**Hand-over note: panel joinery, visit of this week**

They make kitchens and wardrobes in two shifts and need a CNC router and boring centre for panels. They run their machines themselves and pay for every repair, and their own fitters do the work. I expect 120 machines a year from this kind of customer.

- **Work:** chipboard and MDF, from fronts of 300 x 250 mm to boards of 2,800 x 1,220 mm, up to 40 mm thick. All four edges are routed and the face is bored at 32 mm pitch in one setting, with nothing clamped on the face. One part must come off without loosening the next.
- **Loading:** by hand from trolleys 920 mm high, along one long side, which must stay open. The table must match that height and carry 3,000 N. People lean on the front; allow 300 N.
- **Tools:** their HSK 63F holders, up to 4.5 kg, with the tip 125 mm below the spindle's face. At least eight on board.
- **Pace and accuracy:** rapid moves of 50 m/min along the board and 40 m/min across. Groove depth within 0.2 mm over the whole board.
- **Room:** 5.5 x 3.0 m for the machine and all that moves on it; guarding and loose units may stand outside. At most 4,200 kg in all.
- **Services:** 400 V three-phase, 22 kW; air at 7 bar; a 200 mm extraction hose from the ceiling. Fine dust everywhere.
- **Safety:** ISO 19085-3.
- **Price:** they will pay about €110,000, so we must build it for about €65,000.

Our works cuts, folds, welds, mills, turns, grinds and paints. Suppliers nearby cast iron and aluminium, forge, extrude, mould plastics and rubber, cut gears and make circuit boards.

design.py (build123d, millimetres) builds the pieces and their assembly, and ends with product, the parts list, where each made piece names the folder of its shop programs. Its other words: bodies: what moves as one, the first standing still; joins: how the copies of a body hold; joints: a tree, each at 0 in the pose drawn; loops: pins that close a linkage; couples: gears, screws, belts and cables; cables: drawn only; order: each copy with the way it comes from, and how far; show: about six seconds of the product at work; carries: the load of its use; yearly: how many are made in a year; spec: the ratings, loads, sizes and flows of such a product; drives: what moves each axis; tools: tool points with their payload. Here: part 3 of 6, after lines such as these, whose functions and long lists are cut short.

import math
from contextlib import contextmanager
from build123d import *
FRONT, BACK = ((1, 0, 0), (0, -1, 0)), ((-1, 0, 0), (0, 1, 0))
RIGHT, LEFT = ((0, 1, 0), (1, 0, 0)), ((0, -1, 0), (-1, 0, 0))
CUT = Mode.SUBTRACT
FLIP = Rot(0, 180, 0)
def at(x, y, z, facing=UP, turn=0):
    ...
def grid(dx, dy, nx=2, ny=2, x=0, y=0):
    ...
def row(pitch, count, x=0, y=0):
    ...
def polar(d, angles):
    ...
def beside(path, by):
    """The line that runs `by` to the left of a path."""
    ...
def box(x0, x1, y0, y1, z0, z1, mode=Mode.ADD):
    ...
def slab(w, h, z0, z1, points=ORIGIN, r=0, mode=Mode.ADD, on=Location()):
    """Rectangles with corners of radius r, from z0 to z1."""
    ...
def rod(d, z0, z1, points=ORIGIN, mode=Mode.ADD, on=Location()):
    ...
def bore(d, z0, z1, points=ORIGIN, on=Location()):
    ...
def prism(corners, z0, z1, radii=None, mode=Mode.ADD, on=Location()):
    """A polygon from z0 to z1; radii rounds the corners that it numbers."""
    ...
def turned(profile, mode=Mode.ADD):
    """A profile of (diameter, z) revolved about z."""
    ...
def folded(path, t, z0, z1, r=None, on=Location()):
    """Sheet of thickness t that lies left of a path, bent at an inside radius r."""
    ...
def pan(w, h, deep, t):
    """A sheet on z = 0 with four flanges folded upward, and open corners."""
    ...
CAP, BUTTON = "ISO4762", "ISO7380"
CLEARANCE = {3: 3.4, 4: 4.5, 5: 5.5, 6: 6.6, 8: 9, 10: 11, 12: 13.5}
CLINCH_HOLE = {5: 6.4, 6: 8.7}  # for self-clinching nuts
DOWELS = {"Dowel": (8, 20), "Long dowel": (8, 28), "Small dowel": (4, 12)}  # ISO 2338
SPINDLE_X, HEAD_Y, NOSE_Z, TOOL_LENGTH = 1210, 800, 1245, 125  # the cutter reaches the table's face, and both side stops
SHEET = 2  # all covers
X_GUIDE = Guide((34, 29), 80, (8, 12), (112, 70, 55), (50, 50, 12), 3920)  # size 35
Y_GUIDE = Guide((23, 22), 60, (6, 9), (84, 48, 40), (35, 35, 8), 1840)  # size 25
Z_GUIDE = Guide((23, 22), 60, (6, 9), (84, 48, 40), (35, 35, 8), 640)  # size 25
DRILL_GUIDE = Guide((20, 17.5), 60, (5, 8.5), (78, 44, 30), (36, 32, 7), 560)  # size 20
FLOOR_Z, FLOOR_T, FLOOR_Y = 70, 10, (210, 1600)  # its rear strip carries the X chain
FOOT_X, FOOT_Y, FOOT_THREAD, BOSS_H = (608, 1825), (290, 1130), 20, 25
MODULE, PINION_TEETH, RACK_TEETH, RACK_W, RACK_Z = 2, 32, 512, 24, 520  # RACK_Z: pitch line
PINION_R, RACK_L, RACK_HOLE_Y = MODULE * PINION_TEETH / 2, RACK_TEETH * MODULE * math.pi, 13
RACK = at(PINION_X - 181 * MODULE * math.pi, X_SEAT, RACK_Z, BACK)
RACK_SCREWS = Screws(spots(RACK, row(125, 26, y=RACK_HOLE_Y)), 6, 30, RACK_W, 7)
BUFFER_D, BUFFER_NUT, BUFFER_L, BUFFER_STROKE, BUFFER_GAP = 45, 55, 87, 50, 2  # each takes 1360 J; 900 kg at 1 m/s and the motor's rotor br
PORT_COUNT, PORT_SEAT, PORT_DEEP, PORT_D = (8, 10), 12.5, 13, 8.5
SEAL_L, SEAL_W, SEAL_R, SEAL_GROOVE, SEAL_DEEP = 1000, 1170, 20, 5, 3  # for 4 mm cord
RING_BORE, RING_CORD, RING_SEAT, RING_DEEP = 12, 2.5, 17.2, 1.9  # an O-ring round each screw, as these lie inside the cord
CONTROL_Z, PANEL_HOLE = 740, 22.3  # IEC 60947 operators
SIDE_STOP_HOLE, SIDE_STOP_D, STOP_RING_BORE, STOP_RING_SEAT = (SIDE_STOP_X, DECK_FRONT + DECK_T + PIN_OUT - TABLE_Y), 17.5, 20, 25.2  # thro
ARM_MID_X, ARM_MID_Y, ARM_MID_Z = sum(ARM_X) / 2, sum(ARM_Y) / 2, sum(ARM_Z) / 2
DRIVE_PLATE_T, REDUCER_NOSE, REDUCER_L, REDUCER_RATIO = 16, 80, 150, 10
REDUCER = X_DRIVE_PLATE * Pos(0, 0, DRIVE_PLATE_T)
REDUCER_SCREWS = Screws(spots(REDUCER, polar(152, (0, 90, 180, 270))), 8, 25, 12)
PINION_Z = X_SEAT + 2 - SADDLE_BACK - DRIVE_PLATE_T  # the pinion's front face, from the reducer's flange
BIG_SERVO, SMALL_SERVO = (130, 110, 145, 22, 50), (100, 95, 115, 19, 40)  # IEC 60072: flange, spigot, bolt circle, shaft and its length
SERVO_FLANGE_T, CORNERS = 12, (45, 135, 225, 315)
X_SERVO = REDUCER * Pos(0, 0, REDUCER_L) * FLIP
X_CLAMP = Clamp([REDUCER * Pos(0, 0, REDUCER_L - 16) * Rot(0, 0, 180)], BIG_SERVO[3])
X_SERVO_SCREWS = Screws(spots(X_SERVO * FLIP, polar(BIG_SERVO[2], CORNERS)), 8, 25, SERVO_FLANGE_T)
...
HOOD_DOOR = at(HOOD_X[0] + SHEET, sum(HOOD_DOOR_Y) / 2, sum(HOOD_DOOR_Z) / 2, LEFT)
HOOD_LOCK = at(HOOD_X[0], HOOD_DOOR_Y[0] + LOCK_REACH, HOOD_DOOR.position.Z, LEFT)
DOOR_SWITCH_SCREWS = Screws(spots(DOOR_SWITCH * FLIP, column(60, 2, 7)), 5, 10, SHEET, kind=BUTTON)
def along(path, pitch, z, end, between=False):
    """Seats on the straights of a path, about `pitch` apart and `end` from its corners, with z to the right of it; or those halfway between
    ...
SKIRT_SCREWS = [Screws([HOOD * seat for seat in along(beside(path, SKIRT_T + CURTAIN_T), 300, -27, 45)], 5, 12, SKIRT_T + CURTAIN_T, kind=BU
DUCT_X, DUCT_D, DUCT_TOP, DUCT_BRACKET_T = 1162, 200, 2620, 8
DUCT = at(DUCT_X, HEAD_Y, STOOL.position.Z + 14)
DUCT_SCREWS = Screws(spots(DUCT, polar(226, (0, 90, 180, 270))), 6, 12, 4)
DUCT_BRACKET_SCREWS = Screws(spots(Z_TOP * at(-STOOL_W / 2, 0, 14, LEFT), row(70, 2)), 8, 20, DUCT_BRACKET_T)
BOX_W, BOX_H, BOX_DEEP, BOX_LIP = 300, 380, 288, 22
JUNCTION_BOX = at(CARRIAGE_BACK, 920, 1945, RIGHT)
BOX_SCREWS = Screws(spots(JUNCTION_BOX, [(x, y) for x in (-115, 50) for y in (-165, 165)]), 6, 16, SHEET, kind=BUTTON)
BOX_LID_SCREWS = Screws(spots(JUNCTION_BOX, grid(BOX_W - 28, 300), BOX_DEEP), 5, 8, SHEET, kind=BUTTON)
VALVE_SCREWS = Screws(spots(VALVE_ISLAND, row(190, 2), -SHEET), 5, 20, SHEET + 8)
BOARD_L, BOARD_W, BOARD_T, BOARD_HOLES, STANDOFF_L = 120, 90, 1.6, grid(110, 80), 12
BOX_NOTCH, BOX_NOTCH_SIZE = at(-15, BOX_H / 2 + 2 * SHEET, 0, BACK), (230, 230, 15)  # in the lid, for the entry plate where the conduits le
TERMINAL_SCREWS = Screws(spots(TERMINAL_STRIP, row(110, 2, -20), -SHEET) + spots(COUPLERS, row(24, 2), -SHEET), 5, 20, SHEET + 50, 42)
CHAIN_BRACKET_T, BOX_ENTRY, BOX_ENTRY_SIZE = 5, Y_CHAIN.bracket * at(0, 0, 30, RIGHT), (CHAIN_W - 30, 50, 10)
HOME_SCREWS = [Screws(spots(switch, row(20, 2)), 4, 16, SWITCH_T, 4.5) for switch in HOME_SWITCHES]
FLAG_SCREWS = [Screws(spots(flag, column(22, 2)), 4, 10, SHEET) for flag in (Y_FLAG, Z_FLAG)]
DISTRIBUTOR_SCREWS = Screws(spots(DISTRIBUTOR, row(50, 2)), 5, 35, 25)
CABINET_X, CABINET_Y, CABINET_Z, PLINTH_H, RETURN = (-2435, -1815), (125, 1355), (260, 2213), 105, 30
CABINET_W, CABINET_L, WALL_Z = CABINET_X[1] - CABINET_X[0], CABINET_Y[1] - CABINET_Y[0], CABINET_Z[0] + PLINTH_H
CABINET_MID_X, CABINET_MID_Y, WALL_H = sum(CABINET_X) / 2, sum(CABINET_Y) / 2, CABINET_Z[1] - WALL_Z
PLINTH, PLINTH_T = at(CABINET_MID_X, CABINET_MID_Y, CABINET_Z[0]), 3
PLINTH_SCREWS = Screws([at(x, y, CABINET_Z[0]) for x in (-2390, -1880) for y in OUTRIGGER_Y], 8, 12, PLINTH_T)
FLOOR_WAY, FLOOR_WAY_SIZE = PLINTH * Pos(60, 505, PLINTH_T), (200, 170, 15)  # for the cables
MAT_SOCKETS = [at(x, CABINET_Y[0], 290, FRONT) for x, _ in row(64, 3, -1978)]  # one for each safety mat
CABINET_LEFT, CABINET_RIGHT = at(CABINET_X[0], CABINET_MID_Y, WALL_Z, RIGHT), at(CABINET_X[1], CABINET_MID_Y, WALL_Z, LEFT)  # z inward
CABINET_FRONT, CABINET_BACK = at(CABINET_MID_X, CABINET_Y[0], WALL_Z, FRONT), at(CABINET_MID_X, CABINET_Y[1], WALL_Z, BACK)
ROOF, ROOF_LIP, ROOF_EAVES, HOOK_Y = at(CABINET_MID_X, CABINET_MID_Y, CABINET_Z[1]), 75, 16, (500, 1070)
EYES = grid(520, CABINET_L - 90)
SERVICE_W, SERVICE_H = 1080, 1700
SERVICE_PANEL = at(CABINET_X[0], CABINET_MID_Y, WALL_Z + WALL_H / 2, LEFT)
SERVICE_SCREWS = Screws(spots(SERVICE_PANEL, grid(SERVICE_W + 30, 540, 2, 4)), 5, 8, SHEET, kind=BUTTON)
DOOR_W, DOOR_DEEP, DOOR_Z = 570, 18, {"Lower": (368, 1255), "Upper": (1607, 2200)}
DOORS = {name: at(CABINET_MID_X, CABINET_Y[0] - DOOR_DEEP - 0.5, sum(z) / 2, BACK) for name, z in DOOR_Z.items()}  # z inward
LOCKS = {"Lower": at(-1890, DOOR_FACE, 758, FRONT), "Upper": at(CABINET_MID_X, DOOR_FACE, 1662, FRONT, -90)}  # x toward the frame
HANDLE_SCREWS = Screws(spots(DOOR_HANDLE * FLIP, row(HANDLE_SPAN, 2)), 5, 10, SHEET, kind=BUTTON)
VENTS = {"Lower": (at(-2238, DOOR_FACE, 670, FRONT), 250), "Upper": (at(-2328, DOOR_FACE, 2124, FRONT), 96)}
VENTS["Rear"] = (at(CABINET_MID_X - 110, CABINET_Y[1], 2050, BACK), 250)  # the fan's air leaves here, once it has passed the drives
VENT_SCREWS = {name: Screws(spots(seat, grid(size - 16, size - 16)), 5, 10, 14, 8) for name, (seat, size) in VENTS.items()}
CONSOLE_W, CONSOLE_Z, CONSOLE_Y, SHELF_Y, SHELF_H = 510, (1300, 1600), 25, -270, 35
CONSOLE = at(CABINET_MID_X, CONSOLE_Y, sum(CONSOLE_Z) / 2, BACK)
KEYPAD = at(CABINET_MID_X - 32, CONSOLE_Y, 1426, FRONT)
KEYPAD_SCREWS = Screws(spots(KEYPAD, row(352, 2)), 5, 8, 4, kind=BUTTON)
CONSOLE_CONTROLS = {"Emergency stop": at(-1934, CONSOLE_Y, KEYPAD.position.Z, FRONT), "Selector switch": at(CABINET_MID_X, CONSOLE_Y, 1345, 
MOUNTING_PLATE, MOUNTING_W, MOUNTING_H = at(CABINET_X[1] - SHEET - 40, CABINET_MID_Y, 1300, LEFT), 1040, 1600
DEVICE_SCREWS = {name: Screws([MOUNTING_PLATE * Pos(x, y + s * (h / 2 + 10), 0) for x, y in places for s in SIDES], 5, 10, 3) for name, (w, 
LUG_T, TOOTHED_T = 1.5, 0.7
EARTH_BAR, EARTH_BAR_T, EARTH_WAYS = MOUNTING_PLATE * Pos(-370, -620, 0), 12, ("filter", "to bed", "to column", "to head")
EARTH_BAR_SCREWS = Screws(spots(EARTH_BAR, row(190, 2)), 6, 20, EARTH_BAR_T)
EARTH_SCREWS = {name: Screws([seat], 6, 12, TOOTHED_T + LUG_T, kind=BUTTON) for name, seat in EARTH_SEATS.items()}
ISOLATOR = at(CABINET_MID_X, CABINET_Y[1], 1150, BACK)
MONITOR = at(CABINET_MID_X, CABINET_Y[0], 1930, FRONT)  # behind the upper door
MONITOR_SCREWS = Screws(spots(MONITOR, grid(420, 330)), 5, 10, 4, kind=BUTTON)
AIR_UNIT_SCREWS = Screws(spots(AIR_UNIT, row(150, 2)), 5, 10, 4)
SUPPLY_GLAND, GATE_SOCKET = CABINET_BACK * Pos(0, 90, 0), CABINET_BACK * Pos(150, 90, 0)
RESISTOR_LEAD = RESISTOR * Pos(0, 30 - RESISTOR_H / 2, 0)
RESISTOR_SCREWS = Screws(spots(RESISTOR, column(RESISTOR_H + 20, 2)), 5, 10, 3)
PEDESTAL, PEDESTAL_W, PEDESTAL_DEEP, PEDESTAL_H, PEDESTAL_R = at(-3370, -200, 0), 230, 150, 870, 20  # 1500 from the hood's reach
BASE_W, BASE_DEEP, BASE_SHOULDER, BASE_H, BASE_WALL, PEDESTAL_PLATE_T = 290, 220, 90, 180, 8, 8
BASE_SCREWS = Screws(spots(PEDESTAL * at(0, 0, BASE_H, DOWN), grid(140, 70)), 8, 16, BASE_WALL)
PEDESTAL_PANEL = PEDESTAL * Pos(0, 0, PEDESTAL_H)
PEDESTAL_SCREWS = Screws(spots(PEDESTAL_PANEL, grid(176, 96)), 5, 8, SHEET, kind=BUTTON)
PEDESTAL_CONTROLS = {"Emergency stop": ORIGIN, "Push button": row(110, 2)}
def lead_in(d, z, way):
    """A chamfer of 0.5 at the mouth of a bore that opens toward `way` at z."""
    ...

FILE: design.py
# ================================================================ carriage and Z axis
def make_carriage():
    with BuildPart() as plate:
        box(-CARRIAGE_W / 2, CARRIAGE_W / 2, 0, CARRIAGE_Z[1] - CARRIAGE_Z[0], 0, CARRIAGE_T)
        for screws in (Y_BLOCK_SCREWS, Y_HOUSING_SCREWS, Z_CHEEK_SCREWS):
            screws.clear(CARRIAGE)
        for screws in (BOX_SCREWS, VALVE_SCREWS, TERMINAL_SCREWS, HOOD_FRONT_SCREWS, HOOD_REAR_SCREWS, STAY_SCREWS, DISTRIBUTOR_SCREWS, EARTH_SCREWS["carriage"]):
            screws.tap(CARRIAGE)
        BEAM_SCREWS.tap(CARRIAGE, CARRIAGE_T)
        Z_CHEEK_DOWELS.free(CARRIAGE)
        BEAM_DOWELS.tight(CARRIAGE)
    return plate.part


def make_z_cheek():
    with BuildPart() as cheek:
        slab(Z_CHEEK_DEEP, Z_CHEEK_Z[1] - Z_CHEEK_Z[0], 0, Z_CHEEK_T)
        for screws in (Z_RAIL_SCREWS, Z_CHEEK_SCREWS, Z_TOP_SCREWS, Z_FOOT_SCREWS, HOME_SCREWS[2]):
            screws.tap(Z_CHEEKS[1])
        Z_CHEEK_DOWELS.tight(Z_CHEEKS[1])
        Z_RAIL_PINS.tight(Z_CHEEKS[1])
    return cheek.part


def make_z_top_plate():
    w = (Z_RAIL_SPAN + Z_CHEEK_T) / 2
    with BuildPart() as plate:
        box(-STOOL_W / 2, Z_CHEEK_DEEP, -w, w, 0, Z_TOP_T)
        bore(Z_BEARING[1] - 7, 0, Z_TOP_T)
        bore(Z_BEARING[1], Z_TOP_T - Z_POCKET, Z_TOP_T)
        lead_in(Z_BEARING[1], Z_TOP_T, 1)
        Z_TOP_SCREWS.clear(Z_TOP)
        Z_CAP_SCREWS.tap(Z_TOP)
        STOOL_SCREWS.tap(Z_TOP)
        DUCT_BRACKET_SCREWS.tap(Z_TOP)
    return plate.part


def make_z_bearing_cap():
    inside, spigot, rim = Z_BEARING[1] - 7, Z_BEARING[1] - 0.04, Z_CAP_D - 0.04
    with BuildPart() as cap:
        turned([(inside, -THRUST_T), (spigot - 0.6, -THRUST_T), (spigot, 0.3 - THRUST_T), (spigot, 0), (rim, 0), (rim, COVER_T - 0.5), (rim - 1, COVER_T), (inside, COVER_T)])
        Z_CAP_SCREWS.clear(Z_CAP)
    return cap.part


def make_z_foot_plate():
    w = (Z_RAIL_SPAN + Z_CHEEK_T) / 2
    with BuildPart() as plate:
        box(-35, Z_CHEEK_DEEP, -w, w, 0, Z_FOOT_T)
        bore(Z_FLOATING[1], 0, Z_FOOT_T)
        lead_in(Z_FLOATING[1], Z_FOOT_T, 1)
        Z_FOOT_SCREWS.clear(Z_FOOT)
    return plate.part


def make_motor_stool():
    with BuildPart() as stool:
        slab(STOOL_W, STOOL_L, 0, STOOL_H)
        bore(Z_CAP_D, 0, STOOL_H)
        lead_in(Z_CAP_D, 0, -1)
        bore(SMALL_SERVO[1], STOOL_H - 4, STOOL_H)
        lead_in(SMALL_SERVO[1], STOOL_H, 1)
        bore(18, 0, STOOL_W, on=COUPLING_CLAMPS.seen(STOOL))  # for the key of the coupling's two clamps
        STOOL_SCREWS.clear(STOOL)
        Z_SERVO_SCREWS.tap(STOOL)
    return stool.part


def make_z_slide():
    with BuildPart() as plate:
        box(-SLIDE_W / 2, SLIDE_W / 2, 0, SLIDE_Z[1] - SLIDE_Z[0], 0, SLIDE_T)
        Z_BLOCK_SCREWS.clear(SLIDE)
        Z_HOUSING_SCREWS.clear(SLIDE)
        SPINDLE_CHEEK_SCREWS.tap(SLIDE, SLIDE_T)
        for screws in (GUIDE_SCREWS, FLAG_SCREWS[1], EARTH_SCREWS["slide"]):
            screws.tap(SLIDE)
        SPINDLE_CHEEK_DOWELS.tight(SLIDE)
        GUIDE_DOWELS.tight(SLIDE, pointed=True)
    return plate.part


def make_spindle_cheek():
    with BuildPart() as cheek:
        slab(SPINDLE_CHEEK_DEEP, FOOT_L, 0, SPINDLE_CHEEK_T)
        SPINDLE_CHEEK_SCREWS.clear(SPINDLE_CHEEKS[1])
        SPINDLE_CHEEK_DOWELS.free(SPINDLE_CHEEKS[1])
        SPINDLE_SCREWS.tap(SPINDLE_CHEEKS[1])
        SPINDLE_DOWELS.tight(SPINDLE_CHEEKS[1])
    return cheek.part


def make_drill_guide_plate():
    with BuildPart() as plate:
        box(-GUIDE_W / 2, GUIDE_W / 2, 0, GUIDE_Z[1] - GUIDE_Z[0], 0, GUIDE_T)
        GUIDE_SCREWS.clear(GUIDE_PLATE)
        DRILL_RAIL_SCREWS.tap(GUIDE_PLATE, GUIDE_T)
        SHROUD_CYLINDER_SCREWS.tap(GUIDE_PLATE, GUIDE_T)
        LIFT_BRACKET_SCREWS.tap(GUIDE_PLATE)
        GUIDE_DOWELS.free(GUIDE_PLATE)
        DRILL_RAIL_PINS.tight(GUIDE_PLATE)
    return plate.part


def make_drill_slide():
    top = GUIDE_Z[1] + GUIDE_T - ROD_SHOULDER - GUIDE_Z[0]
    with BuildPart() as plate:
        box(-DRILL_SLIDE_W / 2, DRILL_SLIDE_W / 2, 0, top, 0, DRILL_SLIDE_T)
        DRILL_BLOCK_SCREWS.clear(DRILL_SLIDE)
        GEAR_CASE_SCREWS.tap(DRILL_SLIDE, DRILL_SLIDE_T)
        bore(12, -ROD_THREAD_L - 3, 0, on=at(0, top, DRILL_SLIDE_T / 2, BACK))  # M12 x 1.25, for the piston rod
    return plate.part


def make_lift_bracket():
    with BuildPart() as plate:
        box(-65, 65, -38, SLIDE_FRONT - LIFT_BRACKET.position.Y, 0, GUIDE_T)
        bore(LIFT_SPIGOT, 0, GUIDE_T)
        lead_in(LIFT_SPIGOT, GUIDE_T, 1)
        LIFT_BRACKET_SCREWS.clear(LIFT_BRACKET)
        LIFT_SCREWS.clear(LIFT_BRACKET)
    return plate.part


def make_shroud():
    with BuildPart() as shroud:
        pan(SHROUD_L, SHROUD_W, SHROUD_H, SHEET)
        bore(NOSE_D + 4, 0, SHEET, [(SPINDLE_X - SHROUD_X, 0)])
        bore(SHROUD_HOSE_D - 4, 0, SHEET, [SHROUD_PORT])
        SHROUD_SCREWS.clear(SHROUD)
        BRUSH_SCREWS.clear(SHROUD)
    return shroud.part


def make_shroud_stub():
    with BuildPart() as stub:
        rod(SHROUD_HOSE_D, 0, 40)
        bore(SHROUD_HOSE_D - 2 * SHEET, 0, 40)
    return stub.part


def make_magazine_beam():
    with BuildPart() as beam:
        prism([(0, -92), (0, 92), (-85, 92), (-460, 55), (-460, -55), (-85, -92)], 0, LEG_T)
        BEAM_SCREWS.clear(MAGAZINE_BEAM)
        FEED_SCREWS.tap(MAGAZINE_BEAM, LEG_T)
        BEAM_DOWELS.free(MAGAZINE_BEAM)
        FEED_DOWELS.tight(MAGAZINE_BEAM)
    return beam.part


def make_magazine_leg():
    with BuildPart() as leg:
        box(-70, 90, INDEXER.position.Z - ARM_MID_Z, 55, 0, LEG_T)
        LEG_SCREWS.clear(MAGAZINE_LEG)
        SHELF_SCREWS.tap(MAGAZINE_LEG)
        LEG_DOWELS.free(MAGAZINE_LEG)
        SHELF_DOWELS.tight(MAGAZINE_LEG, pointed=True)
    return leg.part


def make_magazine_shelf():
    with BuildPart() as shelf:
        box(-50, MAGAZINE_LEG.position.X - SPINDLE_X, -50, 50, 0, LEG_T)
        bore(60, 0, LEG_T)
        lead_in(60, LEG_T, 1)
        INDEXER_SCREWS.tap(MAGAZINE_SHELF, LEG_T)
        SHELF_SCREWS.clear(MAGAZINE_SHELF)
        SHELF_DOWELS.free(MAGAZINE_SHELF)
    return shelf.part


def make_magazine_hub():
    with BuildPart() as hub:
        turned([(INDEX_SHAFT, 0), (HUB_D, 0), (HUB_D, 24), (40, 24), (40, HUB_H), (INDEX_SHAFT + 1, HUB_H), (INDEX_SHAFT, HUB_H - 0.5)])
        box(0, KEY_TOP, -KEY_W / 2, KEY_W / 2, 0, HUB_H, CUT)
        HUB_SCREWS.tap(HUB, 24)
        HUB_DOWELS.tight(HUB, pointed=True)
    return hub.part


def make_magazine_disc():
    with BuildPart() as disc:
        rod(DISC_D, 0, DISC_T)
        bore(44, 0, DISC_T, polar(150, range(18, 360, 72)))
        FORK_SCREWS.tap(DISC, DISC_T)
        HUB_SCREWS.clear(DISC)
        HUB_END_SCREW.clear(DISC)
        HUB_DOWELS.free(DISC)
        FORK_DOWELS.tight(DISC)
    return disc.part


def flank(d):
    """How far a flank of the holder's groove lies from the groove's middle, at diameter d."""
    return (d - HSK_APEX) / 2 * math.tan(HSK_FLANK)


def fork_lip():
    """The section of a fork's seat as (diameter, z): a lip that enters the groove, and a slope that bears its upper flank."""
    edge = FORK_LIP + flank(FORK_SEAT) - 0.05
    return [(FORK_SEAT, 0), (FORK_SEAT, edge), (FORK_SEAT + 2 * (FORK_T - edge) / math.tan(HSK_FLANK), FORK_T)]


def make_tool_fork():
    mouth = FORK_MOUTH / 2
    half = [(-68, 25), (-42, 25), (-18, 36), (20, 34), (20, mouth + 4), (8, mouth), (0, mouth)]
    slope = [((d - FORK_SEAT + FORK_MOUTH) / 2, z) for d, z in fork_lip()[1:]]
    with BuildPart() as fork:  # the prongs spring over the holder's groove
        prism([(x, -y) for x, y in half] + half[::-1], 0, FORK_T, {0: 5, 13: 5, 1: 15, 12: 15, 2: 20, 11: 20})
        turned([(0, 0), *fork_lip(), (0, FORK_T)], CUT)
        prism(slope + [(-y, z) for y, z in slope[::-1]], 0, 20, mode=CUT, on=at(0, 0, 0, RIGHT))
        FORK_SCREWS.clear(FORKS[0])
        FORK_DOWELS.free(FORKS[0])
    return fork.part


# ================================================================ hood, duct and junction box
def hood_core(inset, z0, z1):
    """The room that lies `inset` behind the hood's front, facet and sides."""
    with BuildPart() as core:
        box(inset, HOOD_W - inset, inset, HOOD_DEEP, z0, z1)
        split(bisect_by=FACET.offset(-inset), keep=Keep.BOTTOM)
        fillet([e for e in core.edges() if abs(e.tangent_at().Z) > 0.5 and e.center().Y < SEAM_Y], HOOD_R - inset)
    return core.part


def hood_wall(inset, z0, z1, left_end, right_end):
    add(hood_core(inset, z0, z1))
    add(hood_core(inset + SHEET, z0 - 1, z1 + 1), mode=CUT)
    box(0, HOOD_W, left_end, HOOD_DEEP, z0, z1, CUT)
    box(HOOD_W / 2, HOOD_W, right_end, HOOD_DEEP, z0, z1, CUT)


def fold_at(k, z):
    """Where the facet's front (0) or left (1) fold passes height z."""
    return FACET_CORNERS[k] + (FACET_CORNERS[k + 2] - FACET_CORNERS[k]) * (z / BAND_H)


def on_facet(k, z, shift):
    point = FACET.to_local_coords(fold_at(k, z))
    return (point.X + shift, point.Y)


def make_front_hood():
    edge = HEAD_Y - CARRIAGE_W / 2 - HOOD_Y[0]
    with BuildPart() as hood:
        hood_wall(0, 0, HOOD_H, SEAM_Y, edge - 40)
        folded([(HOOD_W + 26, edge), (HOOD_W - SHEET, edge), (HOOD_W - SHEET, edge - 40)], SHEET, 0, HOOD_H)
        box(FACET_FOOT[0], WINDOW_RIGHT, 0, 20, *WINDOW_Z, CUT)  # the window runs on round the fold
        prism([on_facet(1, WINDOW_Z[0], WINDOW_MARGIN), on_facet(0, WINDOW_Z[0], 0), on_facet(0, WINDOW_Z[1], 0), on_facet(1, WINDOW_Z[1], WINDOW_MARGIN)], -2 * SHEET, 1, mode=CUT, on=FACET.location)
        for screws in (HOOD_FRONT_SCREWS, HOOD_SIDE_SCREWS[0], SEAM_SCREWS, BAND_SCREWS, PANE_SCREWS, FACET_SCREWS):
            screws.clear(HOOD)
    return hood.part


def make_top_band():
    middle = (HOOD_H + BAND_H) / 2
    with BuildPart() as band:  # perforated, to let the head's heat out
        hood_wall(SHEET, HOOD_H - LAP, BAND_H, SEAM_Y - LAP - 2, HEAD_Y - CARRIAGE_W / 2 - HOOD_Y[0] - 8)
        slab(PERFORATION, PERFORATION, -2 * SHEET, 0, grid(PERFORATION_PITCH, PERFORATION_PITCH, *PERFORATIONS, 395, middle), mode=CUT, on=at(0, 0, 0, FRONT))
        slab(PERFORATION, PERFORATION, -2 * SHEET, 0, grid(PERFORATION_PITCH, PERFORATION_PITCH, 9, PERFORATIONS[1], -135, middle), mode=CUT, on=FACET.location)
        BAND_SCREWS.clinch(HOOD, SHEET)
    return band.part


def make_rear_hood():
    edge = HEAD_Y + CARRIAGE_W / 2 - HOOD_Y[0]
    with BuildPart() as hood:  # its back and the rear of both sides
        folded([(HOOD_W + 26, edge + SHEET), (HOOD_W, edge + SHEET), (HOOD_W, HOOD_DEEP), (SHEET, HOOD_DEEP), (SHEET, SEAM_Y - LAP)], SHEET, 0, HOOD_H)
        slab(HOOD_DOOR_Y[1] - HOOD_DOOR_Y[0], HOOD_DOOR_Z[1] - HOOD_DOOR_Z[0], -SHEET, 0, r=15, mode=CUT, on=HOOD.inverse() * HOOD_DOOR)
        DOOR_SWITCH_SCREWS.clear(HOOD)
        HOOD_REAR_SCREWS.clear(HOOD)
        HOOD_SIDE_SCREWS[1].clear(HOOD)
        SEAM_SCREWS.clinch(HOOD, SHEET)
    return hood.part


def make_hood_roof():
    with BuildPart() as roof:
        pan(*HOOD_ROOF_SIZE, LAP, SHEET)
    return roof.part


def make_hood_door():
    front, rear = (HOOD_DOOR.position.Y - y for y in (HOOD_DOOR_Y[0] - DOOR_LAP, HOOD_Y[1] + HINGE_D))
    top = (HOOD_DOOR_Z[1] - HOOD_DOOR_Z[0]) / 2 + DOOR_LAP
    with BuildPart() as leaf:
        slab(front - rear, 2 * top, 0, SHEET, [((front + rear) / 2, 0)], 10)
        bore(PANEL_HOLE, -SHEET, 0, on=HOOD_DOOR.inverse() * HOOD_LOCK)
    return leaf.part


def make_hood_stay():
    with BuildPart() as stay:
        box(-STAY_LAP, STAY_OUT, -STAY_W / 2, STAY_W / 2, 0, STAY_W)
        STAY_SCREWS.clear(HOOD_STAYS[0][0])
        HOOD_SIDE_SCREWS[0].tap(HOOD_STAYS[0][0], STAY_W)
    return stay.part


def make_front_pane():
    z0, z1 = WINDOW_Z[0] - PANE_LAP, WINDOW_Z[1] + PANE_LAP
    with BuildPart() as pane:
        prism([(fold_at(0, z0).X + 7, z0), (WINDOW_RIGHT + PANE_LAP, z0), (WINDOW_RIGHT + PANE_LAP, z1), (fold_at(0, z1).X + 7, z1)], 0, PANE_T)
        PANE_SCREWS.clear(FRONT_PANE)
    return pane.part


def make_facet_pane():
    z0, z1 = WINDOW_Z[0] - PANE_LAP, WINDOW_Z[1] + PANE_LAP
    with BuildPart() as pane:
        prism([on_facet(1, z0, 6), on_facet(0, z0, -6), on_facet(0, z1, -6), on_facet(1, z1, 6)], 0, PANE_T)
        FACET_SCREWS.clear(FACET_PANE)
    return pane.part


def skirt_frame(path, screws):
    with BuildPart() as frame:
        folded(path, SKIRT_T, *SKIRT_FRAME_Z, 10)
        screws.clear(HOOD)
    return frame.part

def curtain(path, screws, side, inner=False):
    """The left or right half of one layer of a strip curtain; the two meet at a slit."""
    with BuildPart() as strips:
        folded(beside(path, SKIRT_T + SHEET * inner), SHEET, *CURTAIN_Z, 8 - SHEET * inner)
        slits = along(beside(path, SKIRT_T), STRIP_PITCH, CURTAIN_Z[0], 25, inner)
        with Locations(*slits):
            Box(SLIT, 2 * (SKIRT_FRAME_Z[0] - 5 - CURTAIN_Z[0]), 3 * CURTAIN_T, mode=CUT)
        screws.clear(HOOD)
        seam = min((slit.position.X for slit in slits), key=lambda x: abs(x - HOOD_W / 2 + STRIP_PITCH * inner))
        split(bisect_by=Plane((seam + side * SLIT / 2, 0, 0), z_dir=(side, 0, 0)))
    return strips.part


def curtain_clamp(path, screws):
    with BuildPart() as clamp:
        folded(beside(path, SKIRT_T + CURTAIN_T), SKIRT_T, SKIRT_FRAME_Z[0], CURTAIN_Z[1], 3)
        screws.clinch(HOOD, SKIRT_T)
    return clamp.part


def make_front_skirt_frame():
    return skirt_frame(SKIRT_FRONT, SKIRT_SCREWS[0])


def make_rear_skirt_frame():
    return skirt_frame(SKIRT_REAR, SKIRT_SCREWS[1])


def make_front_left_curtain():
    return curtain(SKIRT_FRONT, SKIRT_SCREWS[0], -1)


def make_front_right_curtain():
    return curtain(SKIRT_FRONT, SKIRT_SCREWS[0], 1)


def make_rear_left_curtain():
    return curtain(SKIRT_REAR, SKIRT_SCREWS[1], -1)


def make_rear_right_curtain():
    return curtain(SKIRT_REAR, SKIRT_SCREWS[1], 1)


def make_front_left_inner_curtain():
    return curtain(SKIRT_FRONT, SKIRT_SCREWS[0], -1, True)


def make_front_right_inner_curtain():
    return curtain(SKIRT_FRONT, SKIRT_SCREWS[0], 1, True)


def make_rear_left_inner_curtain():
    return curtain(SKIRT_REAR, SKIRT_SCREWS[1], -1, True)


def make_rear_right_inner_curtain():
    return curtain(SKIRT_REAR, SKIRT_SCREWS[1], 1, True)


def make_front_curtain_clamp():
    return curtain_clamp(SKIRT_FRONT, SKIRT_SCREWS[0])


def make_rear_curtain_clamp():
    return curtain_clamp(SKIRT_REAR, SKIRT_SCREWS[1])


def make_duct_bracket():
    root = Z_SEAT - STOOL_W / 2 - DUCT_X
    with BuildPart() as bracket:
        folded([(root, -54), (root, 0), (0, 0)], DUCT_BRACKET_T, -55, 55, 12, at(0, 0, 0, FRONT))
        rod(254, -DUCT_BRACKET_T, 0)
        DUCT_BRACKET_SCREWS.clear(DUCT)
        DUCT_SCREWS.tap(DUCT, DUCT_BRACKET_T)
    return bracket.part


def cable_way(size, t, on):
    slab(*size[:2], -t, 0, r=size[2], mode=CUT, on=on)


def make_junction_box():
    w = BOX_W / 2
    with BuildPart() as body:
        folded([(BOX_LIP + 4 - w, BOX_DEEP), (-w, BOX_DEEP), (-w, 0), (w, 0)], SHEET, -BOX_H / 2, BOX_H / 2, on=at(0, 0, 0, FRONT))
        cable_way(BOX_ENTRY_SIZE, SHEET, JUNCTION_BOX.inverse() * BOX_ENTRY)
        bore(4.2, 0, SHEET, BOARD_HOLES, Pos(0, 40, 0))
        BOX_SCREWS.clear(JUNCTION_BOX)
        VALVE_SCREWS.clear(JUNCTION_BOX)
        TERMINAL_SCREWS.clear(JUNCTION_BOX)
        BOX_LID_SCREWS.clinch(JUNCTION_BOX, SHEET)
    return body.part


def make_junction_box_side():
    w = BOX_W / 2
    with BuildPart() as side:  # welded on, as the brake can't close so deep a box
        folded([(w, SHEET), (w, BOX_DEEP), (w - BOX_LIP - 4, BOX_DEEP)], SHEET, -BOX_H / 2, BOX_H / 2, on=at(0, 0, 0, FRONT))
        BOX_LID_SCREWS.clinch(JUNCTION_BOX, SHEET)
    return side.part


def make_box_lid():
    h = BOX_H / 2 + 2 * SHEET
    with BuildPart() as lid:
        folded([(h, 1), (h, BOX_DEEP + SHEET), (-h, BOX_DEEP + SHEET), (-h, 1)], SHEET, -BOX_W / 2, BOX_W / 2, on=at(0, 0, 0, RIGHT))
        cable_way(BOX_NOTCH_SIZE, SHEET, BOX_NOTCH)
        BOX_LID_SCREWS.clear(JUNCTION_BOX)
    return lid.part


def make_output_board():
    with BuildPart() as board:
        slab(BOARD_L, BOARD_W, 0, BOARD_T)
        bore(3.2, 0, BOARD_T, BOARD_HOLES)
    return board.part


# ================================================================ cabinet
def make_plinth():
    with BuildPart() as plinth:
        pan(CABINET_W, CABINET_L, PLINTH_H, PLINTH_T)
        cable_way(FLOOR_WAY_SIZE, PLINTH_T, PLINTH.inverse() * FLOOR_WAY)
        bore(20.5, -PLINTH_T, 0, on=[PLINTH.inverse() * seat for seat in MAT_SOCKETS])
        PLINTH_SCREWS.clear(PLINTH)
    return plinth.part


def cabinet_side():
    w = CABINET_L / 2
    folded([(-w, RETURN), (-w, 0), (w, 0), (w, RETURN)], SHEET, -WALL_H, 0, on=at(0, 0, 0, FRONT))


def make_right_cabinet_side():
    with BuildPart() as side:
        cabinet_side()
    return side.part


def make_left_cabinet_side():
    with BuildPart() as side:
        cabinet_side()
        slab(SERVICE_W, SERVICE_H, 0, SHEET, [(0, WALL_H / 2)], 20, CUT)
        SERVICE_SCREWS.clinch(CABINET_LEFT, SHEET)
    return side.part


def make_service_panel():
    with BuildPart() as panel:
        slab(SERVICE_W + 60, SERVICE_H + 50, 0, SHEET, r=10)
        SERVICE_SCREWS.clear(SERVICE_PANEL)
    return panel.part


def make_cabinet_front():
    w = CABINET_W / 2 - RETURN
    lock = {name: (CABINET_FRONT.inverse() * seat).position for name, seat in LOCKS.items()}
    with BuildPart() as front:
        box(-w, w, 0, WALL_H, -SHEET, 0)
        slab(2 * (lock["Lower"].X + LOCK_REACH), 800, -SHEET, 0, [(0, 440)], 15, CUT)
        slab(CONSOLE_W - 50, 260, -SHEET, 0, [(0, sum(CONSOLE_Z) / 2 - WALL_Z)], 15, CUT)
        slab(390, 300, -SHEET, 0, [(0, MONITOR.position.Z - WALL_Z)], 8, CUT)
        slab(130, 3 * LOCK_REACH, -SHEET, 0, [(0, lock["Upper"].Y + LOCK_REACH / 2)], 8, CUT)
        slab(70, 50, -SHEET, 0, [(VENTS["Upper"][0].position.X - CABINET_MID_X, 1775)], 8, CUT)
        MONITOR_SCREWS.clinch(CABINET_FRONT, SHEET)
    return front.part


def vent_opening(name, own):
    seat, size = VENTS[name]
    slab(size - 30, size - 30, -SHEET, 0, r=4, mode=CUT, on=own.inverse() * seat)
    VENT_SCREWS[name].clinch(own, SHEET)


def make_cabinet_back():
    w = CABINET_W / 2 - RETURN
    with BuildPart() as back:
        box(-w, w, 0, WALL_H, -SHEET, 0)
        bore(PANEL_HOLE, -SHEET, 0, [(0, ISOLATOR.position.Z - WALL_Z)])
        bore(32.5, -SHEET, 0, on=CABINET_BACK.inverse() * SUPPLY_GLAND)
        bore(20.5, -SHEET, 0, on=[CABINET_BACK.inverse() * seat for seat in (GATE_SOCKET, RESISTOR_LEAD)])
        vent_opening("Rear", CABINET_BACK)
        AIR_UNIT_SCREWS.clinch(CABINET_BACK, SHEET)
        RESISTOR_SCREWS.clinch(CABINET_BACK, SHEET)
    return back.part


def make_cabinet_roof():
    with BuildPart() as roof:
        folded([(CABINET_W / 2 + ROOF_EAVES, -ROOF_LIP), (CABINET_W / 2 + ROOF_EAVES, PLINTH_T), (-CABINET_W / 2, PLINTH_T)], PLINTH_T, -CABINET_L / 2, CABINET_L / 2, on=at(0, 0, 0, FRONT))
        bore(CLEARANCE[12], 0, PLINTH_T, EYES)
    return roof.part


def make_roof_hook():
    with BuildPart() as hook:  # for the transport ropes
        folded([(45, 60), (0, 35), (0, -130)], 4, -20, 20, on=at(0, 0, 0, FRONT))
        bore(14, 0, 4, [(0, 14)], at(0, 0, 0, RIGHT))
    return hook.part


def door(name):
    with BuildPart() as leaf:
        pan(DOOR_W, DOOR_Z[name][1] - DOOR_Z[name][0], DOOR_DEEP, SHEET)
        bore(PANEL_HOLE, -SHEET, 0, on=DOORS[name].inverse() * LOCKS[name])
        vent_opening(name, DOORS[name])
        if name == "Upper":
            HANDLE_SCREWS.clear(DOORS[name])
    return leaf.part


def make_lower_door():
    return door("Lower")


def make_upper_door():
    return door("Upper")


def make_console():
    with BuildPart() as console:
        pan(CONSOLE_W, CONSOLE_Z[1] - CONSOLE_Z[0], CABINET_Y[0] - CONSOLE_Y, SHEET)
        slab(330, 50, -SHEET, 0, r=4, mode=CUT, on=CONSOLE.inverse() * KEYPAD)
        bore(PANEL_HOLE, -SHEET, 0, on=[CONSOLE.inverse() * seat for seat in CONSOLE_CONTROLS.values()])
        KEYPAD_SCREWS.clinch(CONSOLE, SHEET)
    return console.part


def make_keyboard_shelf():
    with BuildPart() as shelf:
        pan(CONSOLE_W, CABINET_Y[0] - SHELF_Y, SHELF_H, SHEET)
    return shelf.part


def make_mounting_plate():
    w = MOUNTING_W / 2
    with BuildPart() as plate:
        folded([(w, -40), (w, 0), (-w, 0), (-w, -40)], PLINTH_T, -MOUNTING_H / 2, MOUNTING_H / 2, on=at(0, 0, 0, FRONT))
        for screws in (*DEVICE_SCREWS.values(), EARTH_BAR_SCREWS):
            screws.clinch(MOUNTING_PLATE, PLINTH_T)
    return plate.part


# ================================================================ pedestal
def pedestal_base_body(inset, z0, z1):
    with BuildPart() as body:
        for z, w, deep in ((z0, BASE_W, BASE_DEEP), (BASE_SHOULDER - inset / 4, BASE_W - 6, BASE_DEEP - 6), (z1, PEDESTAL_W + 2, PEDESTAL_DEEP + 2)):
            with BuildSketch(Plane.XY.offset(z)):
                RectangleRounded(w - 2 * inset, deep - 2 * inset, PEDESTAL_R + (deep - PEDESTAL_DEEP) / 3 - inset)
        loft(ruled=True)
    return body.part


def pedestal_base_room():
    room = pedestal_base_body(BASE_WALL, 0, BASE_H - BASE_WALL)
    return room.fillet(4, room.edges().group_by(Axis.Z)[-1])


def make_pedestal_base():
    with BuildPart() as base:
        add(pedestal_base_body(0, 0, BASE_H))
        add(pedestal_base_room(), mode=CUT)
        BASE_SCREWS.clear(PEDESTAL)
    return base.part


def make_pedestal_half():
    w, deep = PEDESTAL_W / 2, PEDESTAL_DEEP / 2
    with BuildPart() as half:
        folded([(-w, 0), (-w, -deep), (w, -deep), (w, 0)], SHEET, 0, PEDESTAL_H - BASE_H, PEDESTAL_R - SHEET)
    return half.part


def pedestal_plate():
    slab(PEDESTAL_W - 2 * SHEET - 0.4, PEDESTAL_DEEP - 2 * SHEET - 0.4, 0, PEDESTAL_PLATE_T, r=PEDESTAL_R - SHEET)


def make_pedestal_floor():
    with BuildPart() as plate:
        pedestal_plate()
        BASE_SCREWS.tap(PEDESTAL * Pos(0, 0, BASE_H), PEDESTAL_PLATE_T)
    return plate.part


def make_pedestal_rim():
    with BuildPart() as plate:
        pedestal_plate()
        slab(156, 100, 0, PEDESTAL_PLATE_T, r=10, mode=CUT)
        PEDESTAL_SCREWS.tap(PEDESTAL_PANEL * Pos(0, 0, -PEDESTAL_PLATE_T), PEDESTAL_PLATE_T)
    return plate.part


def make_pedestal_panel():
    with BuildPart() as panel:
        slab(196, 116, 0, SHEET, r=8)
        bore(PANEL_HOLE, 0, SHEET, [p for points in PEDESTAL_CONTROLS.values() for p in points])
        bore(12.5, 0, SHEET, [(-55, 36)])  # M12 gland
        PEDESTAL_SCREWS.clear(PEDESTAL_PANEL)
    return panel.part


# ================================================================ bought: fasteners
HEADS = {CAP: {3: (5.5, 3, 2.5), 4: (7, 4, 3), 5: (8.5, 5, 4), 6: (10, 6, 5), 8: (13, 8, 6), 10: (16, 10, 8)}, BUTTON: {5: (9.5, 2.75, 3), 6: (10.5, 3.3, 4), 8: (14, 4.4, 5)}}


def hexagon(flats, z0, z1, mode=Mode.ADD):
    prism(polar(flats / math.cos(math.pi / 6), range(0, 360, 60)), z0, z1, mode=mode)


def screw(kind, d, length):
    head, high, key = HEADS[kind][d]
    crown = [(head, 0.9 * high), (head - 0.2 * high, high)] if kind == CAP else [(head, 0.15 * high), (0.8 * head, 0.65 * high), (1.25 * key, high)]
    with BuildPart() as body:
        turned([(0, -length), (0.8 * d, -length), (d, 0.1 * d - length), (d, 0), (head, 0), *crown, (0, high)])
        hexagon(key, 0.45 * high, high, CUT)
    return body.part


def nut(d, flats, high):
    with BuildPart() as body:
        hexagon(flats, 0, high)
        bore(d, 0, high)
    return body.part


def ring(inside, outside, z0, z1):
    with BuildPart() as body:
        rod(outside, z0, z1)
        bore(inside, z0, z1)
    return body.part


def make_pane_nut():
    with BuildPart() as body:
        add(nut(5, 8, 4.7))
        add(ring(5, 7.5, 4.7, 6.2))
    return body.part


def clinch_nut(d, body_d, high):
    with BuildPart() as body:
        turned([(d, -0.9), (CLINCH_HOLE[d], -0.9), (CLINCH_HOLE[d], 0), (body_d, 0), (body_d, high), (d, high)])
    return body.part


def make_clinch_nut():
    return clinch_nut(5, 8.7, 2)


def make_earth_nut():
    return clinch_nut(6, 11, 4)


def make_eye_nut():
    return nut(12, 18, 10.8)


def make_panel_nut():
    return nut(22, 27, 5)


def make_gland_nut():
    return nut(12, 15, 3)


def make_supply_gland_nut():
    return nut(32, 36, 5)


def make_socket_nut():
    return nut(20, 24, 4)


def make_foot_nut():
    return nut(FOOT_THREAD, 30, 10)


def make_buffer_nut():
    return nut(BUFFER_D, BUFFER_NUT, 8)


def make_thrust_ring():
    return ring(42, Y_BEARING[1] - 0.2, 0, THRUST_T)


def make_toothed_washer():
    return ring(6.4, 11, 0, TOOTHED_T)  # its teeth, which bite through the coat, are left off


def dowel(name):
    d, length = DOWELS[name]
    with BuildPart() as pin:
        rod(d, 0, length)
        chamfer(pin.edges().filter_by(GeomType.CIRCLE), d / 10)
    return pin.part


def make_board_standoff():
    return ring(3, 4.2, 0, STANDOFF_L)


def make_eye_bolt():
    with BuildPart() as bolt:
        turned([(0, -20), (12, -20), (12, 0), (30, 0), (28, 8), (14, 13), (0, 13)])
        with Locations(at(0, 0, 28, FRONT)):
            Torus(21, 6)
    return bolt.part


def gland(d, hole):
    with BuildPart() as body:
        turned([(hole, -8), (d, -8), (d, 5.5), (1.4 * d, 5.5), (1.4 * d, 17), (d, 22), (hole, 22)])
        add(nut(hole, 1.25 * d, 3.5))
    return body.part


def make_pedestal_gland():
    return gland(12, 7)


def make_supply_gland():
    return gland(32, 22)


def make_safety_socket():
    with BuildPart() as socket:  # with its dust cap on
        turned([(0, -14), (20, -14), (20, 0), (26, 0), (26, 3), (21, 3), (21, 11), (19, 12), (0, 12)])
    return socket.part


def make_levelling_foot():
    with BuildPart() as foot:  # origin: under the bed; it is turned by the hexagon on top, and locked by a nut on its boss
        turned([(0, -FLOOR_Z), (120, -FLOOR_Z), (120, 12 - FLOOR_Z), (50, 26 - FLOOR_Z), (FOOT_THREAD, 26 - FLOOR_Z), (FOOT_THREAD, 58), (0, 58)])
        hexagon(13, 58, 70)
    return foot.part


def make_x_buffer():
    body = BUFFER_L - BUFFER_STROKE - 12
    with BuildPart() as buffer:
        rod(BUFFER_D, -95, body)
        hexagon(BUFFER_NUT, 0, 8)
        rod(14, body, BUFFER_L)
        rod(30, BUFFER_L - 12, BUFFER_L)
    return buffer.part


def make_port_plug():
    with BuildPart() as plug:  # steel, so that a magnet pen lifts it out; the vacuum draws its rubber underside tight
        turned([(0, -6), (PORT_D - 1.3, -6), (PORT_D - 0.3, -5.5), (PORT_D - 0.3, 0), (12, 0), (12, 4.5), (11, 5), (0, 5)])
    return plug.part


def make_table_seal():
    with BuildPart() as cord:  # drawn free: groove and deck squeeze it by a quarter
        with BuildSketch(Plane.XY.offset(SEAL_DEEP / 2), mode=Mode.PRIVATE) as run:
            RectangleRounded(SEAL_L, SEAL_W, SEAL_R)
        with BuildSketch(Plane((0, SEAL_W / 2, SEAL_DEEP / 2), z_dir=(1, 0, 0))):
            Circle(2)
        sweep(path=run.sketch.wire())
    return cord.part


def o_ring(inside):
    with BuildPart() as seal:  # drawn free
        Torus((inside + RING_CORD) / 2, RING_CORD / 2)
    return seal.part


def make_screw_seal():
    return o_ring(RING_BORE)


def make_stop_seal():
    return o_ring(STOP_RING_BORE)


def entry_plate(size, t, lip, seat):
    """Shuts a cable way in sheet t: a flange on z = 0, a lip behind the sheet, and a tight hole for each cable that passes."""
    w, h, r = size
    for out, z0, z1 in ((4, 0, 2), (0, -t, 0), (lip, -t - 2, -t)):
        slab(w + 2 * out, h + 2 * out, z0, z1, r=r + out)
    for run in cables:
        points = [Plane(seat).to_local_coords(Vector(point)) for _, point, _ in run["through"]]
        for a, b in zip(points, points[1:]):
            if a.Z * b.Z < 0 and abs(a.X) < w / 2 and abs(a.Y) < h / 2:
                bore(run["d"] + 0.2, -t - 2, 2, [(a.X, a.Y)])


def make_floor_grommet():
    with BuildPart() as frame:
        entry_plate(FLOOR_WAY_SIZE, PLINTH_T, 0.8, FLOOR_WAY)
    return frame.part


def make_box_grommet():
    with BuildPart() as frame:
        entry_plate(BOX_ENTRY_SIZE, SHEET, 0.8, BOX_ENTRY * Pos(0, 0, -SHEET) * FLIP)
    return frame.part


def make_lid_edging():
    with BuildPart() as plate:  # slides into the lid's notch, and closes it down to the carriage
        entry_plate(BOX_NOTCH_SIZE, SHEET, 4, JUNCTION_BOX * BOX_NOTCH)
        box(-BOX_W, BOX_W, -BOX_DEEP, 1, -2 * SHEET, 2, CUT)
        box(-BOX_W, BOX_W, 1, 6, -2 * SHEET, -SHEET, CUT)
    return plate.part


def make_box_seal():
    w = BOX_W / 2
    with BuildPart() as seal:  # lies on the box's edge, under the lid; drawn squeezed
        box(-w, w, 0, SHEET, 0, BOX_DEEP - SHEET)
        box(6 - w, w - 6, 0, SHEET, 6, BOX_DEEP, CUT)
    return seal.part


def door_seal(name):
    w, h = DOOR_W - 4 * SHEET, DOOR_Z[name][1] - DOOR_Z[name][0] - 4 * SHEET
    with BuildPart() as seal:  # drawn squeezed
        slab(w, h, SHEET, DOOR_DEEP + 0.5, r=12)
        slab(w - 20, h - 20, SHEET, DOOR_DEEP + 0.5, r=2, mode=CUT)
    return seal.part


def make_lower_door_seal():
    return door_seal("Lower")


def make_upper_door_seal():
    return door_seal("Upper")


def make_fork_washer():
    return ring(6.4, 18, 0, WASHER_T)


def make_earth_lug():
    with BuildPart() as lug:
        add(ring(6.4, 12, 0, LUG_T))
        slab(7, 20, 0, LUG_T, [(0, -14)])
        rod(7, 12, 26, [(0, 3.5)], on=at(0, 0, 0, FRONT))
    return lug.part


def make_earth_bar():
    with BuildPart() as bar:
        slab(220, 20, 0, EARTH_BAR_T)
        EARTH_BAR_SCREWS.clear(EARTH_BAR)
        for way in EARTH_WAYS:
            EARTH_SCREWS[way].tap(EARTH_BAR, EARTH_BAR_T)
    return bar.part


def make_mains_plug():
    with BuildPart() as plug:  # IEC 60309, 63 A
        turned([(0, 0), (44, 0), (44, 35), (80, 70), (86, 175), (104, 175), (104, 200), (70, 200), (70, 265), (62, 265), (62, 205), (0, 205)])
        rod(8, 205, 258, polar(36, range(0, 360, 72)))
    return plug.part


# ================================================================ bought: guides and drives
def rail_section(guide, play, length, mode=Mode.ADD):
    w, h = guide.rail_w / 2 + play, guide.rail_h
    half = [(w, 0), (w, 0.45 * h), (0.72 * w, 0.58 * h), (0.72 * w, 0.68 * h), (w, 0.8 * h), (w, h + play)]
    prism(half + [(-x, y) for x, y in half[::-1]], -length / 2, length / 2, mode=mode, on=at(0, 0, 0, RIGHT))


def guide_rail(guide):
    with BuildPart() as rail:
        rail_section(guide, 0, guide.length)
        guide.screws(Location(), 0).clear(Location())
    return rail.part


def guide_block(guide):
    gap = 0.14 * guide.h
    with BuildPart() as block:
        slab(0.7 * guide.block_l, guide.block_w, gap, guide.h)
        slab(guide.block_l, guide.block_w - 2, gap, guide.h - 2)  # end caps with wipers
        rail_section(guide, 0.1, guide.block_l, CUT)
        bore(guide.screw, guide.h - guide.deep, guide.h, guide.block_holes)
    return block.part


def make_x_rail():
    return guide_rail(X_GUIDE)


def make_x_block():
    return guide_block(X_GUIDE)


def make_y_rail():
    return guide_rail(Y_GUIDE)


def make_y_block():
    return guide_block(Y_GUIDE)


def make_z_rail():
    return guide_rail(Z_GUIDE)


def make_z_block():
    return guide_block(Z_GUIDE)


def make_drill_rail():
    return guide_rail(DRILL_GUIDE)


def make_drill_rail_block():
    return guide_block(DRILL_GUIDE)


def make_rack():
    pitch, slant = MODULE * math.pi, math.tan(math.radians(20))
    flank = [(pitch / 4 - 0.05 + y * slant, y) for y in (1.25 * MODULE, -MODULE)]
    tooth = [(-x, y) for x, y in flank] + flank[::-1]
    teeth = [(x0 + x, y) for x0, _ in row(pitch, RACK_TEETH) for x, y in tooth]
    with BuildPart() as rack:
        prism(teeth + [(teeth[-1][0], RACK_W - MODULE), (teeth[0][0], RACK_W - MODULE)], 0, RACK_W)
        RACK_SCREWS.clear(RACK)
    return rack.part


def make_pinion():
    base, involute = PINION_R * math.cos(math.radians(20)), lambda a: math.tan(a) - a
    radii = [PINION_R + MODULE * k for k in (-1.25, -0.8, 0, 0.5, 1)]
    flank = [(r, (MODULE * math.pi / 4 - 0.05) / PINION_R + involute(math.radians(20)) - involute(math.acos(min(base / r, 1)))) for r in radii]
    tooth = [(r, -a) for r, a in flank] + flank[::-1]
    with BuildPart() as pinion:
        prism([polar(2 * r, [360 * k / PINION_TEETH + math.degrees(a)])[0] for k in range(PINION_TEETH) for r, a in tooth], 0, RACK_W)
        bore(31.96, 0, RACK_W)  # shrunk onto the shaft, over a key to DIN 6885
        box(0, 19.3, -5, 5, 0, RACK_W, CUT)
    return pinion.part


def make_x_reducer():
    with BuildPart() as case:
        turned([(32.2, -55), (REDUCER_NOSE, -55), (REDUCER_NOSE, 0), (176, 0), (176, 12), (110, 12), (110, REDUCER_L), (40.4, REDUCER_L), (40.4, 41.2), (80.4, 41.2), (80.4, 19.8), (32.2, 19.8)])
        slab(BIG_SERVO[0], BIG_SERVO[0], REDUCER_L - 30, REDUCER_L, r=8)
        bore(60.4, 59.8, 80.2)
        bore(60, REDUCER_L - 30, REDUCER_L)
        bore(12, 0, BIG_SERVO[0], on=X_CLAMP.seen(REDUCER))  # for the clamp's key
        bore(BIG_SERVO[1], REDUCER_L - 4, REDUCER_L)
        REDUCER_SCREWS.clear(REDUCER)
        X_SERVO_SCREWS.tap(REDUCER)
    return case.part


def make_x_reducer_output():
    with BuildPart() as shaft:
        rod(32, PINION_Z, 20)
        box(0, 19, -5, 5, PINION_Z + 1, PINION_Z + RACK_W - 1)
        rod(80, 20, 41)  # planet carrier
        bore(16.4, 24, 41)
    return shaft.part


def make_x_reducer_input():
    with BuildPart() as hub:
        rod(40, 42, REDUCER_L - 6)
        rod(16, 25, 42)  # sun wheel
        rod(60, 60, 80)
        rod(50, REDUCER_L - 26, REDUCER_L - 6)
        bore(BIG_SERVO[3], REDUCER_L - BIG_SERVO[4] - 2, REDUCER_L)
        X_CLAMP.slit(REDUCER, 20)
    return hub.part


def servo_case(frame, length, screws, own):
    """Origin on the flange, shaft toward +z; the encoder cap and its two sockets are at the far end."""
    flange, spigot, circle, shaft, _ = frame
    with BuildPart() as case:
        slab(flange - 4, flange - 4, 35 - length, -SERVO_FLANGE_T)
        slab(circle - 18, circle - 18, 35 - length, -SERVO_FLANGE_T, mode=Mode.INTERSECT, on=Rot(0, 0, 45))
        slab(flange, flange, -SERVO_FLANGE_T, 0, r=8)
        rod(spigot, 0, 3)
        rod(0.72 * flange, -length, 35 - length)
        rod(24, -length - 22, -length, row(36, 2))
        bore(shaft + 0.2, 25 - length, 3)
        bore(flange / 2 + 1, 59.8 - length, -29.8)
        screws.clear(own)
    return case.part


def servo_rotor(frame, length):
    with BuildPart() as rotor:
        rod(frame[3], 26 - length, frame[4])
        rod(frame[0] / 2, 60 - length, -30)
    return rotor.part


SERVO_L = {"X": 220, "Y": 185, "Z": 170}


def make_x_servo():
    return servo_case(BIG_SERVO, SERVO_L["X"], X_SERVO_SCREWS, X_SERVO)


def make_x_servo_rotor():
    return servo_rotor(BIG_SERVO, SERVO_L["X"])


def make_y_servo():
    return servo_case(BIG_SERVO, SERVO_L["Y"], Y_SERVO_SCREWS, Y_MOTOR_PLATE)


def make_y_servo_rotor():
    with BuildPart() as rotor:
        add(servo_rotor(BIG_SERVO, SERVO_L["Y"]))
        box(0, -BIG_SERVO[3] / 2 - 2.5, -KEY_W / 2, KEY_W / 2, 24, 46)
    return rotor.part


def make_z_servo():
    return servo_case(SMALL_SERVO, SERVO_L["Z"], Z_SERVO_SCREWS, Z_SERVO)


def make_z_servo_rotor():
    return servo_rotor(SMALL_SERVO, SERVO_L["Z"])


Y_THREAD_L, JOURNAL_FIT = Y_SHOULDERS[1] - Y_SHOULDERS[0], 0.012  # the journals are ground to m5
Y_NUT_AT, Z_NUT_AT = 2 * Y_BEARING[2] + SPACER_L, 2 * Z_BEARING[2] + SPACER_L  # the lock nuts, from the shoulders


def make_y_ball_screw():
    journal, pulley_at = Y_NUT_AT + LOCK_NUT_L + 2, Y_SHOULDERS[0] - PULLEY_Y
    with BuildPart() as shaft:
        rod(Y_SCREW_D, -Y_THREAD_L, 0)
        rod(Y_BEARING[0], -Y_THREAD_L - journal, journal)
        for z in (0, -Y_THREAD_L - 2 * Y_BEARING[2]):
            rod(Y_BEARING[0] + JOURNAL_FIT, z, z + 2 * Y_BEARING[2])
        rod(20, pulley_at - 15, 0)
        slab(KEY_L, KEY_W, 0, KEY_W, r=2.9, mode=CUT, on=Y_ENDS[0].inverse() * PULLEY_KEY)
    return shaft.part


def make_pulley_key():
    with BuildPart() as key:
        slab(KEY_L, KEY_W, 0, KEY_W, r=2.9)
    return key.part


def make_z_ball_screw():
    with BuildPart() as shaft:
        rod(Z_SCREW_D, -Z_THREAD_L, 0)
        rod(Z_BEARING[0], -Z_THREAD_L - 16, Z_NUT_AT + LOCK_NUT_L + 1)
        rod(Z_BEARING[0] + JOURNAL_FIT, -Z_THREAD_L - 16, 2 * Z_BEARING[2])
        rod(17, 0, Z_POCKET + 52)
    return shaft.part


def ball_nut(sizes, d):
    body, length, flange, thick, flats, holes = sizes
    with BuildPart() as part:
        rod(flange, 0, thick)
        slab(flange, flats, 0, thick, mode=Mode.INTERSECT)
        rod(body, -length, 0)
        bore(d + 0.2, -length, thick)
        bore(CLEARANCE[8 if d > 25 else 6], 0, thick, holes)
    return part.part


def make_y_ball_nut():
    return ball_nut(Y_NUT, Y_SCREW_D)


def make_z_ball_nut():
    return ball_nut(Z_NUT, Z_SCREW_D)


def bearing_ring(sizes, outer):
    d, outside, width = sizes
    race = d + 0.35 * (outside - d)
    balls = [(race + 0.1 * outer + bulge, k * width) for bulge, k in ((0, 0), (0, 0.3), (3, 0.5), (0, 0.7), (0, 1))]
    with BuildPart() as body:
        turned(balls + [(outside if outer else d, width), (outside if outer else d, 0)])
    return body.part


def make_y_bearing_inner():
    return bearing_ring(Y_BEARING, False)


def make_y_bearing_outer():
    return bearing_ring(Y_BEARING, True)


def make_z_bearing_inner():
    return bearing_ring(Z_BEARING, False)


def make_z_bearing_outer():
    return bearing_ring(Z_BEARING, True)


def make_floating_bearing_inner():
    return bearing_ring(Z_FLOATING, False)


def make_floating_bearing_outer():
    return bearing_ring(Z_FLOATING, True)


def make_y_lock_nut():
    return nut(Y_BEARING[0], 35, LOCK_NUT_L)
